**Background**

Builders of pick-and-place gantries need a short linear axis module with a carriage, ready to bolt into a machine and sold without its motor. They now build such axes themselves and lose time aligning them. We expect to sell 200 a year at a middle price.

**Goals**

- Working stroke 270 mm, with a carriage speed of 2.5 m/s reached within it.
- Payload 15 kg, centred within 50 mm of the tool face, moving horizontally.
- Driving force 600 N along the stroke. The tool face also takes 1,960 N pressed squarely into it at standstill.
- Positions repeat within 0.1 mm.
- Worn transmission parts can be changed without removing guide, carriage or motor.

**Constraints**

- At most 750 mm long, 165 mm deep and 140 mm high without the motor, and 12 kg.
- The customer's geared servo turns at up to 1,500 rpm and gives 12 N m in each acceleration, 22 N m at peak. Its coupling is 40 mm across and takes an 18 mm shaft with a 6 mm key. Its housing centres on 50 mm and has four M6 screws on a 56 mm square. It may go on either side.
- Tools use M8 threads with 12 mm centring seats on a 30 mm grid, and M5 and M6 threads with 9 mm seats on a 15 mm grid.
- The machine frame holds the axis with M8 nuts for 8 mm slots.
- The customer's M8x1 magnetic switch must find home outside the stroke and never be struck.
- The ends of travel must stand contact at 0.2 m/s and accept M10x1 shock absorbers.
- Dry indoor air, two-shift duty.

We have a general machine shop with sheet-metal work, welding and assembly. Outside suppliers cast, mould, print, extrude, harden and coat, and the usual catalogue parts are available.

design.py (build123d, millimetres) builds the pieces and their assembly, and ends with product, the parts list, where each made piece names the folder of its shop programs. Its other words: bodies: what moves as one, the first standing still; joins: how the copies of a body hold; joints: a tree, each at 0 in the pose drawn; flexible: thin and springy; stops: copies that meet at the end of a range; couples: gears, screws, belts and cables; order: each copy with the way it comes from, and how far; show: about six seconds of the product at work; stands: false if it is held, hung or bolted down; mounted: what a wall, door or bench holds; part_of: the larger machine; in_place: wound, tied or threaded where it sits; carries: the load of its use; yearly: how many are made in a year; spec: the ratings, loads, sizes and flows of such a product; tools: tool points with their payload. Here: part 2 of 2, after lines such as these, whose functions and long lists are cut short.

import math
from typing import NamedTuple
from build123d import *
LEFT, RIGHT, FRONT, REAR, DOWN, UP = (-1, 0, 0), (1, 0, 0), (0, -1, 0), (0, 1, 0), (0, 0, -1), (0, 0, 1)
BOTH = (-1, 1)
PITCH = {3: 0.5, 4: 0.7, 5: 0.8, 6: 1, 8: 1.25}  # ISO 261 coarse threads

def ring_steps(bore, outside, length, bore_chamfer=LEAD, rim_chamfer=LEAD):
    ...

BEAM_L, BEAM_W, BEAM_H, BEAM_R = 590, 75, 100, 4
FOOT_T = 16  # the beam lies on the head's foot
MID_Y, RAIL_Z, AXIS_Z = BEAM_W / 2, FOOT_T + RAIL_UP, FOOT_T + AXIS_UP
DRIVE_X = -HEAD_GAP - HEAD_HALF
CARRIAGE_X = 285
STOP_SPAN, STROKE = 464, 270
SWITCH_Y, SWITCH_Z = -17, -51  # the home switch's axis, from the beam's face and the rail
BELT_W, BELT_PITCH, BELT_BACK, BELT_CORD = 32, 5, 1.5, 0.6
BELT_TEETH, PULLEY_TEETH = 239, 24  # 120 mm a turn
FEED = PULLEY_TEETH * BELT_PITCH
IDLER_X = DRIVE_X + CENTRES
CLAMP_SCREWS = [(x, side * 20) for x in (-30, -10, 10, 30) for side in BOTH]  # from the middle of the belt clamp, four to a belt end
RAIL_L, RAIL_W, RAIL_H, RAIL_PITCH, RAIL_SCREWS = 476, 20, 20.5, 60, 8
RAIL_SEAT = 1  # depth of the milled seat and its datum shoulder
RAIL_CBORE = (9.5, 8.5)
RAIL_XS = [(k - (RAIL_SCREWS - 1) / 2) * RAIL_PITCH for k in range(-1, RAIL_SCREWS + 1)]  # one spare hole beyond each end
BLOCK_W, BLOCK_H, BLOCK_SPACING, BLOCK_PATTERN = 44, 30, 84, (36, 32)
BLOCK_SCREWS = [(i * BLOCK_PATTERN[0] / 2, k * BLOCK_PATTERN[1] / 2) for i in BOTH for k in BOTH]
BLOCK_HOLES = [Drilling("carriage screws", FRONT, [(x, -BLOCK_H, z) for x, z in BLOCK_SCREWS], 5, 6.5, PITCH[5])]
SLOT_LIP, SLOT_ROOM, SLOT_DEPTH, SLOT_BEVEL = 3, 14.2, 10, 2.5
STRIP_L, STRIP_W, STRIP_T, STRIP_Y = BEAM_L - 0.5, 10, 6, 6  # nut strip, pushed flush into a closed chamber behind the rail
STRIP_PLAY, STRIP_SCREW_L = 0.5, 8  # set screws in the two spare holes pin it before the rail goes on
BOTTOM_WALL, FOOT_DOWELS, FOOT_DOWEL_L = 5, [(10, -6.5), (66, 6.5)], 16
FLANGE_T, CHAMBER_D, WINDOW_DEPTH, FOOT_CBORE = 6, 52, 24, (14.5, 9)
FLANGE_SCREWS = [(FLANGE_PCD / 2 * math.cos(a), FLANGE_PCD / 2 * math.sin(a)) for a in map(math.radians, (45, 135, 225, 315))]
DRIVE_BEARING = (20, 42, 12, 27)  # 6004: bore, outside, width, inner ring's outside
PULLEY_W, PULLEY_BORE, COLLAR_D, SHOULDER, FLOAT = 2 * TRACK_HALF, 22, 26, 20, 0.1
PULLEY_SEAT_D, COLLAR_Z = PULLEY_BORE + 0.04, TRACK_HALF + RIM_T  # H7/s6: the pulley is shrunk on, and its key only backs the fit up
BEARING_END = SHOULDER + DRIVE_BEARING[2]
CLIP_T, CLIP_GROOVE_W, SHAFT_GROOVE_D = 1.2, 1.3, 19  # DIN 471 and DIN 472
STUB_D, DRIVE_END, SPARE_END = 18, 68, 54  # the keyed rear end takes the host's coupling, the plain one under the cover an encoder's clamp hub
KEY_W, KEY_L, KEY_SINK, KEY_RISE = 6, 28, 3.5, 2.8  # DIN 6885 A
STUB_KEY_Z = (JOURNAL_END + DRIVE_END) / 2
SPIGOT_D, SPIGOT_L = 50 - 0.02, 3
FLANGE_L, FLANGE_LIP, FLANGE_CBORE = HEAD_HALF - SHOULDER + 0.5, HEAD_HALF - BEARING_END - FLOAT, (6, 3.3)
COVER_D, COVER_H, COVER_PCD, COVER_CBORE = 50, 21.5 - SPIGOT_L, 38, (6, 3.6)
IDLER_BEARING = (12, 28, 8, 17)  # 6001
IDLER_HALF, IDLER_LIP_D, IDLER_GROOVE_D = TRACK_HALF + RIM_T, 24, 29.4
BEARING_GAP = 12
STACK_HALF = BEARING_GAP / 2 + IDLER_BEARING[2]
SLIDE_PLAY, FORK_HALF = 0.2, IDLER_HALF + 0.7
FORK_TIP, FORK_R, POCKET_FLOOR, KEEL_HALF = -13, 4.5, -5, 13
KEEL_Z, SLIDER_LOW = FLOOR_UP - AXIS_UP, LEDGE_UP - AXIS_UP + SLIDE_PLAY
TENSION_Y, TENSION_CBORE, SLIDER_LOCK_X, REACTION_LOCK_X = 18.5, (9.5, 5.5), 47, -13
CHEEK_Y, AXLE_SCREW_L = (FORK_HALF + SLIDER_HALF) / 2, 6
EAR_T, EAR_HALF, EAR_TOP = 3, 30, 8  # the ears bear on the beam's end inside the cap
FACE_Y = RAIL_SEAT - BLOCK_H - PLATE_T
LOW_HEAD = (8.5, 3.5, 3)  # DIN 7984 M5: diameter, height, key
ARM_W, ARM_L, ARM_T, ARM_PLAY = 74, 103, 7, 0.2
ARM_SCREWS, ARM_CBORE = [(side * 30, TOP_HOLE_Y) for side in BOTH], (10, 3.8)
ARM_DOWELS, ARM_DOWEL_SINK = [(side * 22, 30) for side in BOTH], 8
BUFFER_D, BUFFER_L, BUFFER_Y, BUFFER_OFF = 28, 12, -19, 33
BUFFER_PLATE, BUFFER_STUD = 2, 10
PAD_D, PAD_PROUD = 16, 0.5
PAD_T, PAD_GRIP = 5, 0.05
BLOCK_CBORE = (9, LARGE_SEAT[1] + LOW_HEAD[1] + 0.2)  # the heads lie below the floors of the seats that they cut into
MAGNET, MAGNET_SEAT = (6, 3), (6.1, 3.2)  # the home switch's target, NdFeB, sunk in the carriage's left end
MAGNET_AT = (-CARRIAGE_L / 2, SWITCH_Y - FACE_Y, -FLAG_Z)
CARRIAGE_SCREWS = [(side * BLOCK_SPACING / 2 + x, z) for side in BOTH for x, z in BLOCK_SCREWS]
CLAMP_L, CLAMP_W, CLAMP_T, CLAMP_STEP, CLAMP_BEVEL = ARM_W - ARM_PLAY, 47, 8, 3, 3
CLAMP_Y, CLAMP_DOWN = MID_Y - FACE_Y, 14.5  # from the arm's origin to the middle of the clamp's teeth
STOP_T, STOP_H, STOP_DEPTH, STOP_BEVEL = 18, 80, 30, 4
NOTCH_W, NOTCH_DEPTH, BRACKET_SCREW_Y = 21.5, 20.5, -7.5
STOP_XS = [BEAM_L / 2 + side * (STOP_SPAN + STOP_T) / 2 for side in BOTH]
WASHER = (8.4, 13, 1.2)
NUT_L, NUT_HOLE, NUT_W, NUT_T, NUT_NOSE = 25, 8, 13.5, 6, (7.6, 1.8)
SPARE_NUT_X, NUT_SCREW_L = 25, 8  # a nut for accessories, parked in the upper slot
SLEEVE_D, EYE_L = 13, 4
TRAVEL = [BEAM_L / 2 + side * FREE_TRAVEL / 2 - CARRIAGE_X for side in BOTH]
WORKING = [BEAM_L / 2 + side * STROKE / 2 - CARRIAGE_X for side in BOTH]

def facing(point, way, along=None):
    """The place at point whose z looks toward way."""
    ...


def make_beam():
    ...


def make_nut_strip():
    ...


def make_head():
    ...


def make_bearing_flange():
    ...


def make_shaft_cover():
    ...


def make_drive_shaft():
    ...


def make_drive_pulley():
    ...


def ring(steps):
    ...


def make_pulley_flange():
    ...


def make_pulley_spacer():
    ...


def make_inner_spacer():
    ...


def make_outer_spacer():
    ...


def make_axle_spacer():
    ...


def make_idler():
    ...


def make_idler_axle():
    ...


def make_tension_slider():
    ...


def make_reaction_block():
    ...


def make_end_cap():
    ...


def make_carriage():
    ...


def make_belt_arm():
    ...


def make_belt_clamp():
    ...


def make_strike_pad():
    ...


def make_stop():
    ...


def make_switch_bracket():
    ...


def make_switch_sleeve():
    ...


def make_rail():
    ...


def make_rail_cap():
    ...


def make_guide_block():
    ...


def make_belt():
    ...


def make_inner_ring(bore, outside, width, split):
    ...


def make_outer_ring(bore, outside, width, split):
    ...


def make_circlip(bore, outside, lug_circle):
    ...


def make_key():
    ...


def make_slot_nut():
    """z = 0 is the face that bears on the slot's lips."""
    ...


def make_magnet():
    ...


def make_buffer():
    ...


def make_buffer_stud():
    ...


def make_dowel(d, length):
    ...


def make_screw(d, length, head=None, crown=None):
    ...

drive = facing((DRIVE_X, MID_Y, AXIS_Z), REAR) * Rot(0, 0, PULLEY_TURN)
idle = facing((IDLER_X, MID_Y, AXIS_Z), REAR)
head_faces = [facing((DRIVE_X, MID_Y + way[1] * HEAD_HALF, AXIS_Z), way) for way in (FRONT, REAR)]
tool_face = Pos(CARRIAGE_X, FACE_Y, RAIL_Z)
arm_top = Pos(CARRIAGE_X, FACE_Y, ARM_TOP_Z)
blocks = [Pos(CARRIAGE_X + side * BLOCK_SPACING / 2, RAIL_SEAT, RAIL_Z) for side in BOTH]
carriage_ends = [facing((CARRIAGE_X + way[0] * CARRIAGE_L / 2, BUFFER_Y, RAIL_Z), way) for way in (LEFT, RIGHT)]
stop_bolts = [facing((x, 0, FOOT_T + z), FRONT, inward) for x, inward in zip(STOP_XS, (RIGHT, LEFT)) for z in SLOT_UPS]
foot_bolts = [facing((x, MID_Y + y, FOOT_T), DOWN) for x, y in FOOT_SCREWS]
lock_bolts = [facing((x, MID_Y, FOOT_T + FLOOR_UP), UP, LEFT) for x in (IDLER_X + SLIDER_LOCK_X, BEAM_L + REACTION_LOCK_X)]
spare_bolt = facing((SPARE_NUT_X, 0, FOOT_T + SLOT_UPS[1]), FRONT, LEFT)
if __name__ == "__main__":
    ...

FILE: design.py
    holder = Pos(STOP_XS[0] - STOP_T / 2, 0, RAIL_Z)
    rail_holes = [facing((BEAM_L / 2 + x, RAIL_SEAT - RAIL_H, RAIL_Z), FRONT) for x in RAIL_XS[1:-1]]
    cover_seat = head_faces[0] * Pos(0, 0, SPIGOT_L)
    clamp_top = arm_top * Pos(0, CLAMP_Y, -CLAMP_DOWN)

    flange, pulley_flange, stop, pad = make_bearing_flange(), make_pulley_flange(), make_stop(), make_strike_pad()
    guide_block, rail_cap = make_guide_block(), make_rail_cap()
    drive_inner, drive_outer = make_inner_ring(*DRIVE_BEARING), make_outer_ring(*DRIVE_BEARING)
    idler_inner, idler_outer = make_inner_ring(*IDLER_BEARING), make_outer_ring(*IDLER_BEARING)
    shaft_clip, key, slot_nut = make_circlip(SHAFT_GROOVE_D, 24, 23), make_key(), make_slot_nut()
    buffer, buffer_stud, washer = make_buffer(), make_buffer_stud(), ring(ring_steps(*WASHER, 0, 0))
    foot_dowel, arm_dowel = make_dowel(6, FOOT_DOWEL_L), make_dowel(5, 12)
    rail_screw, low_screw, tension_screw = make_screw(5, 22), make_screw(5, 12, head=LOW_HEAD), make_screw(5, 45)
    stop_screw, foot_screw, lock_screw = make_screw(8, 40), make_screw(8, 16), make_screw(8, 30)
    flange_screw, cover_screw, clamp_screw = make_screw(3, 8), make_screw(3, 20), make_screw(4, 16)
    strip_screw = make_screw(5, STRIP_SCREW_L, head=(5, 0, 2.5))

    assembly = Compound(children=[
        Pos(0, MID_Y, FOOT_T) * make_beam(),  # Beam-1
        Pos(BEAM_L / 2, STRIP_Y, RAIL_Z) * make_nut_strip(),  # Nut strip-1
        *[facing((BEAM_L / 2 + side * RAIL_XS[-1], STRIP_Y + STRIP_T + STRIP_PLAY - STRIP_SCREW_L, RAIL_Z), FRONT) * strip_screw for side in BOTH],  # Strip set screw
        *[place * Pos(0, 0, -SLOT_LIP) * slot_nut for place in (*stop_bolts, *foot_bolts, *lock_bolts, spare_bolt)],  # Slot nut
        spare_bolt * Pos(0, 0, NUT_SCREW_L - SLOT_DEPTH) * make_screw(8, NUT_SCREW_L, head=(8, 0, 4)),  # Nut set screw-1
        Pos(BEAM_L, MID_Y, FOOT_T) * make_end_cap(),  # End cap-1

        Pos(BEAM_L / 2, RAIL_SEAT, RAIL_Z) * make_rail(),  # Rail-1
        *[place * Pos(0, 0, -RAIL_CBORE[1]) * rail_screw for place in rail_holes],  # Rail screw
        *[place * rail_cap for place in rail_holes],  # Rail cap
        *[place * guide_block for place in blocks],  # Guide block

        Pos(DRIVE_X, MID_Y, AXIS_Z) * make_head(),  # Head-1
        *[Pos(x, MID_Y + y, FOOT_T + BOTTOM_WALL - FOOT_DOWEL_L) * foot_dowel for x, y in FOOT_DOWELS],  # Foot dowel
        *[place * Pos(0, 0, FOOT_T - FOOT_CBORE[1]) * foot_screw for place in foot_bolts],  # Foot screw
        *[place * flange for place in head_faces],  # Bearing flange
        *[place * Pos(x, y, -FLANGE_CBORE[1]) * flange_screw for place in head_faces for x, y in FLANGE_SCREWS],  # Flange screw
        cover_seat * make_shaft_cover(),  # Shaft cover-1
        *[cover_seat * Pos(side * COVER_PCD / 2, 0, COVER_H - COVER_CBORE[1]) * cover_screw for side in BOTH],  # Cover screw
        drive * make_drive_shaft(),  # Drive shaft-1
        drive * Pos(0, 0, -PULLEY_W / 2) * make_drive_pulley(),  # Drive pulley-1
        *[drive * facing((0, 0, -way[2] * COLLAR_Z), way) * pulley_flange for way in (UP, DOWN)],  # Pulley flange
        drive * Pos(0, 0, -SHOULDER) * make_pulley_spacer(),  # Pulley spacer-1
        drive * Pos(PULLEY_BORE / 2 - KEY_SINK, 0, 0) * key,  # Pulley key-1
        drive * Pos(STUB_D / 2 - KEY_SINK, 0, STUB_KEY_Z) * key,  # Coupling key-1
        *[drive * Pos(0, 0, z) * drive_inner for z in (-BEARING_END, SHOULDER)],  # Drive bearing inner ring
        *[drive * Pos(0, 0, z) * drive_outer for z in (-BEARING_END, SHOULDER)],  # Drive bearing outer ring
        *[drive * Pos(0, 0, z) * shaft_clip for z in (-BEARING_END - CLIP_T, BEARING_END)],  # Shaft circlip

        Pos(IDLER_X, MID_Y, AXIS_Z) * make_tension_slider(),  # Tension slider-1
        idle * make_idler(),  # Idler-1
        idle * make_idler_axle(),  # Idler axle-1
        *[idle * Pos(0, 0, z) * idler_inner for z in (-STACK_HALF, BEARING_GAP / 2)],  # Idler bearing inner ring
        *[idle * Pos(0, 0, z) * idler_outer for z in (-STACK_HALF, BEARING_GAP / 2)],  # Idler bearing outer ring
        idle * facing((0, 0, BEARING_GAP / 2), DOWN) * make_inner_spacer(),  # Inner spacer-1
        idle * Pos(0, 0, -BEARING_GAP / 2) * make_outer_spacer(),  # Outer spacer-1
        idle * facing((0, 0, FORK_HALF), DOWN) * make_axle_spacer(),  # Axle spacer-1
        idle * Pos(0, 0, -STACK_HALF - CLIP_T) * make_circlip(24, IDLER_GROOVE_D, 23),  # Idler circlip-1
        facing((IDLER_X - IDLER_BEARING[0] / 2 - AXLE_SCREW_L, MID_Y + CHEEK_Y, AXIS_Z), LEFT) * make_screw(3, AXLE_SCREW_L, head=(3, 0, 1.5)),  # Axle set screw-1
        Pos(BEAM_L, MID_Y, AXIS_Z) * make_reaction_block(),  # Reaction block-1
        *[facing((BEAM_L + EAR_T - TENSION_CBORE[1], MID_Y + side * TENSION_Y, AXIS_Z), RIGHT) * tension_screw for side in BOTH],  # Tension screw
        *[place * Pos(0, 0, POCKET_FLOOR - KEEL_Z) * lock_screw for place in lock_bolts],  # Lock screw
        Pos(DRIVE_X, MID_Y, AXIS_Z) * make_belt(),  # Belt-1

        tool_face * make_carriage(),  # Carriage-1
        *[tool_face * facing((x, BLOCK_CBORE[1], z), FRONT) * low_screw for x, z in CARRIAGE_SCREWS],  # Block screw
        *[Pos(0, 0, BUFFER_OFF) * end * buffer_stud for end in carriage_ends],  # Buffer stud
        *[Pos(0, 0, BUFFER_OFF) * end * Pos(0, 0, BUFFER_PLATE) * buffer for end in carriage_ends],  # Buffer
        *[Pos(0, 0, -BUFFER_OFF) * end * Pos(0, 0, PAD_PROUD - PAD_T) * pad for end in carriage_ends],  # Strike pad
        tool_face * facing(MAGNET_AT, LEFT) * Pos(0, 0, -MAGNET_SEAT[1]) * make_magnet(),  # Switch magnet-1
        arm_top * make_belt_arm(),  # Belt arm-1
        *[arm_top * Pos(x, y, -ARM_T - ARM_DOWEL_SINK) * arm_dowel for x, y in ARM_DOWELS],  # Arm dowel
        *[arm_top * Pos(x, y, -ARM_CBORE[1]) * low_screw for x, y in ARM_SCREWS],  # Arm screw
        clamp_top * make_belt_clamp(),  # Belt clamp-1
        *[clamp_top * facing((x, y, -CLAMP_T), DOWN) * clamp_screw for x, y in CLAMP_SCREWS],  # Clamp screw

        *[Pos(x, 0, RAIL_Z) * stop for x in STOP_XS],  # Stop
        *[place * Pos(0, 0, STOP_DEPTH) * washer for place in stop_bolts],  # Stop washer
        *[place * Pos(0, 0, STOP_DEPTH + WASHER[2]) * stop_screw for place in stop_bolts],  # Stop screw
        holder * make_switch_bracket(),  # Switch bracket-1
        holder * facing((EYE_L, SWITCH_Y, SWITCH_Z), RIGHT) * make_switch_sleeve(),  # Switch sleeve-1
        holder * facing((0, BRACKET_SCREW_Y, -BUFFER_OFF), LEFT) * make_screw(4, 10, head=(7.6, 2.2, 2.5), crown=1.8),  # Bracket screw-1
    ])


# ================================================================ product
def copies(name, *numbers):
    return [f"{name}-{n}" for n in numbers]


def every(name, count=2):
    return copies(name, *range(1, count + 1))


def made(name, material="aluminium 6061-T6", finish="anodised aluminium"):
    return {name: {"folder": name.lower().replace(" ", "_"), "material": material, "finish": finish}}


def thread(male, d, start, end):
    return {"male": male, "d": d, "pitch": PITCH[d], "from": start, "to": end}


def put(names, way, travel):
    return {"put": [names] if isinstance(names, str) else names, "from": way, "travel": travel}


def bearing(kind, n):
    return [f"{kind} bearing inner ring-{n}", f"{kind} bearing outer ring-{n}"]


GUIDE = f"linear ball guide size 20: profile rail {RAIL_L} long with two narrow blocks"
RUBBER_BUFFER = f"rubber buffer {BUFFER_D} x {BUFFER_L} with M6 x {BUFFER_STUD} stud"  # vulcanised to its plate; a size to order, between the stock 25 and 30
SPACER_STEEL = "free-cutting steel 11SMnPb30"
PAYLOAD, BELT_PULL = 15, 600

product = {
    "name": "Toothed-belt linear axis, 270 mm stroke",
    "yearly": 200,
    "pieces": {
        **made("Beam", "aluminium 6063-T6"), **made("Nut strip", "mild steel S235", "zinc steel"), **made("End cap", "PA12", "black plastic"),
        **made("Head"), **made("Bearing flange"), **made("Shaft cover"),
        **made("Drive shaft", "steel C45", "blackened steel"), **made("Drive pulley"), **made("Pulley spacer", SPACER_STEEL, "blackened steel"),
        **made("Idler"), **made("Idler axle", "steel C45", "blackened steel"), **made("Inner spacer", SPACER_STEEL, "blackened steel"),
        **made("Outer spacer", SPACER_STEEL, "blackened steel"), **made("Axle spacer", SPACER_STEEL, "blackened steel"), **made("Tension slider"), **made("Reaction block"),
        **made("Carriage"), **made("Belt arm"), **made("Belt clamp", "aluminium 6063-T6"), **made("Strike pad", "steel C45", "steel"),
        **made("Stop"), **made("Switch bracket"), **made("Switch sleeve", "brass C360", "nickel"), **made("Pulley flange", SPACER_STEEL, "blackened steel"),
        "Rail": {"bought": GUIDE, "material": "steel", "finish": "steel"},
        "Rail cap": {"bought": "closure cap for the M5 holes of size 20 profile rails", "material": "acetal (POM)", "finish": "black plastic"},
        "Guide block": {"bought": GUIDE, "material": "steel", "finish": "steel", "grams": 350,
                        "threads": [thread(False, 5, (x, -BLOCK_H, z), (x, BLOCK_HOLES[0].depth - BLOCK_H, z)) for x, z in BLOCK_SCREWS]},
        "Belt": {"bought": f"timing belt {BELT_W} AT5, polyurethane with steel cords, cut to {BELT_TEETH} teeth", "material": "TPU", "finish": "dark grey rubber", "grams": 130},
        "Drive bearing inner ring": {"bought": "BEARING 6004"}, "Drive bearing outer ring": {"bought": "BEARING 6004"},
        "Idler bearing inner ring": {"bought": "BEARING 6001"}, "Idler bearing outer ring": {"bought": "BEARING 6001"},
        "Shaft circlip": {"bought": "circlip DIN 471 20 x 1.2", "material": "spring steel", "finish": "blackened steel", "flexible": True},
        "Idler circlip": {"bought": "circlip DIN 472 28 x 1.2", "material": "spring steel", "finish": "blackened steel", "flexible": True},
        **{name: {"bought": f"parallel key DIN 6885 A 6 x 6 x {KEY_L}", "material": "steel C45", "finish": "steel"} for name in ("Pulley key", "Coupling key")},
        "Switch magnet": {"bought": "MAGNET 6x3"},
        "Slot nut": {"bought": "T-slot nut M8 with spring ball, for 8 mm slots", "material": "steel", "finish": "zinc steel",
                     "threads": [thread(False, 8, (0, 0, NUT_NOSE[1]), (0, 0, -NUT_T))]},
        "Buffer": {"bought": RUBBER_BUFFER, "material": "rubber NBR", "finish": "black rubber"},
        "Buffer stud": {"bought": RUBBER_BUFFER, "material": "steel", "finish": "blackened steel", "threads": [thread(True, 6, (0, 0, 0), (0, 0, -BUFFER_STUD))]},
        "Stop washer": {"bought": "serrated safety washer VS 8, 8.4 x 13 x 1.2", "material": "spring steel", "finish": "zinc steel"},
        **{name: {"bought": "low head cap screw DIN 7984 M5x12", "material": "steel", "finish": "zinc steel", "threads": [thread(True, 5, (0, 0, 0), (0, 0, -12))]}
           for name in ("Block screw", "Arm screw")},
        "Rail screw": {"bought": "ISO4762 M5x22", "finish": "blackened steel"},
        **{name: {"bought": size, "finish": "zinc steel"} for name, size in {
            "Tension screw": "ISO4762 M5x45", "Stop screw": "ISO4762 M8x40", "Foot screw": "ISO4762 M8x16",
            "Lock screw": "ISO4762 M8x30", "Flange screw": "ISO4762 M3x8", "Cover screw": "ISO4762 M3x20", "Clamp screw": "ISO4762 M4x16",
            "Bracket screw": "ISO7380 M4x10"}.items()},
        "Axle set screw": {"bought": "ISO4026 M3x6"}, "Nut set screw": {"bought": "ISO4026 M8x8"}, "Strip set screw": {"bought": "ISO4026 M5x8"},
        "Foot dowel": {"bought": "ISO2338 6x16"}, "Arm dowel": {"bought": "ISO2338 5x12"},
    },
    "bodies": {
        "frame": ["Beam-1"],
        "carriage": ["Carriage-1", "Belt arm-1", *every("Guide block"), *every("Block screw", 8), *every("Buffer"), *every("Buffer stud"),
                     *every("Strike pad"), *every("Arm dowel"), "Switch magnet-1", *every("Arm screw"), "Belt clamp-1", *every("Clamp screw", 8)],
        "drive shaft": ["Drive shaft-1", "Drive pulley-1", "Pulley spacer-1", "Pulley key-1", "Coupling key-1", *every("Pulley flange"),
                        *every("Drive bearing inner ring"), *every("Shaft circlip")],
        "idler": ["Idler-1", "Outer spacer-1", "Idler circlip-1", *every("Idler bearing outer ring")],
    },
    # The screws and studs on the carriage, the bracket screw and the set screws have medium thread locker, which no join names
    # The M8 screws hold the stops and the tensioner by friction, at 20 Nm; the clamp screws draw the clamp onto the arm at 2.5 Nm.
    "joins": [
        *[[copy, "Head-1", "press"] for copy in every("Foot dowel")],
        *[[copy, "Carriage-1", "press"] for copy in every("Arm dowel") + every("Strike pad")],
        *[[copy, "Drive shaft-1", "press"] for copy in ["Drive pulley-1", "Pulley key-1", "Coupling key-1", *every("Drive bearing inner ring")]],
        *[[copy, "Rail-1", "press"] for copy in every("Rail cap", RAIL_SCREWS)],
        *[[copy, "Idler-1", "press"] for copy in every("Idler bearing outer ring")],
        ["End cap-1", "Beam-1", "snap"], ["Switch sleeve-1", "Switch bracket-1", "press"], ["Switch magnet-1", "Carriage-1", "glue"],
    ],
    # The slider's 14 mm of tensioning and the stops' places along their slots are set once and screwed tight, so they stand with the frame
    "joints": [
        {"name": "travel", "type": "slide", "on": "frame", "moves": "carriage", "at": (CARRIAGE_X, RAIL_SEAT - RAIL_H / 2, RAIL_Z), "axis": RIGHT, "range": TRAVEL},
        # The shaft has no stop of its own: the belt ends its range when a buffer meets a stop.
        {"name": "drive pulley", "type": "hinge", "on": "frame", "moves": "drive shaft", "at": (DRIVE_X, MID_Y, AXIS_Z), "axis": REAR,
         "range": [end * 360 / FEED for end in TRAVEL]},
        {"name": "idler", "type": "hinge", "on": "frame", "moves": "idler", "at": (IDLER_X, MID_Y, AXIS_Z), "axis": REAR},
    ],
    "stops": [{"joint": "travel", "at": end, "between": [f"Buffer-{n}", f"Stop-{n}"]} for n, end in enumerate(TRAVEL, 1)],
    "couples": [
        {"follows": "travel", "drive": "drive pulley", "ratio": FEED / 360, "between": ["Belt clamp-1", "Drive pulley-1"], "belt": "Belt-1"},
        {"follows": "idler", "drive": "drive pulley", "between": ["Idler-1", "Drive pulley-1"], "belt": "Belt-1"},
    ],
    # A bare axis has no drives, cables or boards: the host's geared servo, with its encoder, brake and coupling housing, goes on the rear shaft end.
    # Belt, rail and stops lie open, so the host's guard and stop circuit must keep hands off them.
    "tools": [{"on": "Carriage-1", "at": (CARRIAGE_X, FACE_Y, RAIL_Z), "payload_kg": PAYLOAD}],
    "order": [
        {"put": ["Beam-1"]},
        put("Nut strip-1", RIGHT, BEAM_L), put(every("Strip set screw"), FRONT, 20),
        put("Rail-1", FRONT, 30), put(every("Rail screw", RAIL_SCREWS), FRONT, 50), put(every("Rail cap", RAIL_SCREWS), FRONT, 10),
        put("Guide block-1", LEFT, 240), put("Guide block-2", RIGHT, 260),
        put(copies("Slot nut", 1, 2, 7, 8), LEFT, 90), put(copies("Slot nut", 5, 6, 11), LEFT, 50), put(copies("Slot nut", 3, 4), RIGHT, 90),
        put("Nut set screw-1", FRONT, 20),
        {"group": "shaft", "steps": [
            {"put": ["Drive shaft-1"]}, put("Pulley flange-2", FRONT, 80), put("Pulley key-1", UP, 15), put("Drive pulley-1", FRONT, 80),
            put("Pulley flange-1", FRONT, 50), put("Pulley spacer-1", FRONT, 50), put(bearing("Drive", 1), FRONT, 50), put(bearing("Drive", 2), REAR, 60),
            put("Shaft circlip-1", FRONT, 30), put("Shaft circlip-2", REAR, 45), put("Coupling key-1", UP, 20)]},
        {"group": "head", "steps": [
            {"put": ["Head-1"]}, put(every("Foot dowel"), DOWN, 30),
            put("Bearing flange-2", REAR, 30), put(copies("Flange screw", 5, 6, 7, 8), REAR, 20), put("@shaft", FRONT, 115),
            put("Bearing flange-1", FRONT, 50), put(every("Flange screw", 4), FRONT, 20), put("Shaft cover-1", FRONT, 30), put(every("Cover screw"), FRONT, 35)]},
        put("@head", DOWN, 30), put(every("Foot screw", 4), DOWN, 35),
        {"group": "idler", "steps": [
            {"put": ["Idler-1"]}, put(bearing("Idler", 2), FRONT, 40), put("Outer spacer-1", FRONT, 35), put("Inner spacer-1", FRONT, 35),
            put(bearing("Idler", 1), FRONT, 20), put("Idler circlip-1", FRONT, 15), put("Axle spacer-1", REAR, 15)]},
        # Slider and reaction block each take their slot nut in with them, hanging loose on its lock screw.
        {"group": "tensioner", "steps": [
            {"put": ["Tension slider-1"]}, put("@idler", LEFT, 45), put("Idler axle-1", FRONT, 60), put("Axle set screw-1", LEFT, 20),
            put("Lock screw-1", UP, 60), put("Slot nut-9", DOWN, 15)]},
        {"group": "reaction block", "steps": [{"put": ["Reaction block-1"]}, put("Lock screw-2", UP, 60), put("Slot nut-10", DOWN, 15)]},
        put("@tensioner", RIGHT, 125), put("@reaction block", RIGHT, 40),
        {"group": "carriage", "steps": [
            {"put": ["Carriage-1"]}, put(every("Arm dowel"), UP, 20), put("Strike pad-1", LEFT, 15), put("Strike pad-2", RIGHT, 15), put("Switch magnet-1", LEFT, 10),
            put(["Buffer stud-1", "Buffer-1"], LEFT, 20), put(["Buffer stud-2", "Buffer-2"], RIGHT, 20)]},
        put("@carriage", FRONT, 45), put(every("Block screw", 8), FRONT, 25),
        # The clamp goes in with the arm and hangs 2 mm open on its screws, still inside the groove: that leaves a tunnel of 3.4 for the 2.7 belt.
        {"group": "arm", "steps": [{"put": ["Belt arm-1"]}, put("Belt clamp-1", DOWN, 15), put(every("Clamp screw", 8), DOWN, 25)]},
        put("@arm", UP, 40), put(every("Arm screw"), UP, 25),
        # The belt is drawn round both wheels and its ends are pushed into the tunnel until they butt. The clamp screws are tightened
        # through the beam's access holes; then the tension screws draw the slider back, and its lock screw is tightened from above.
        {"put": ["Belt-1"], "in_place": "threaded"}, put(every("Tension screw"), RIGHT, 60),
        {"group": "switch holder", "steps": [{"put": ["Switch bracket-1"]}, put("Switch sleeve-1", RIGHT, 15)]},
        {"group": "left stop", "steps": [{"put": ["Stop-1"]}, put("@switch holder", LEFT, 30), put("Bracket screw-1", LEFT, 20)]},
        put("@left stop", FRONT, 35), put("Stop-2", FRONT, 35), put(every("Stop washer", 4), FRONT, 15), put(every("Stop screw", 4), FRONT, 50),
        put("End cap-1", RIGHT, 30),
    ],
    "show": [{"move": {"drive pulley": x * 360 / FEED}, "seconds": seconds}
             for x, seconds in ((WORKING[0], 1), (WORKING[1], 1.5), (40, 0.8), (WORKING[0], 0.9), (WORKING[1], 0.8), (0, 1))],
    "carries": [{"on": ["Carriage-1"], "newtons": PAYLOAD * 10}],
    "stands": False, "mounted": ["Beam-1"], "part_of": "pick-and-place gantry",
    "spec": {
        "size": [669, 148, 125], "grams": 10320,
        "work": [{"drive": "drive pulley", "by": "motor", "out": "travel", "travel": STROKE, "newtons": BELT_PULL}],
        "loads": [{"on": "Carriage-1", "newtons": 1960, "way": REAR, "at": (CARRIAGE_X, FACE_Y, RAIL_Z)}, {"joint": "drive pulley", "newton_metres": 22}],
    },
}
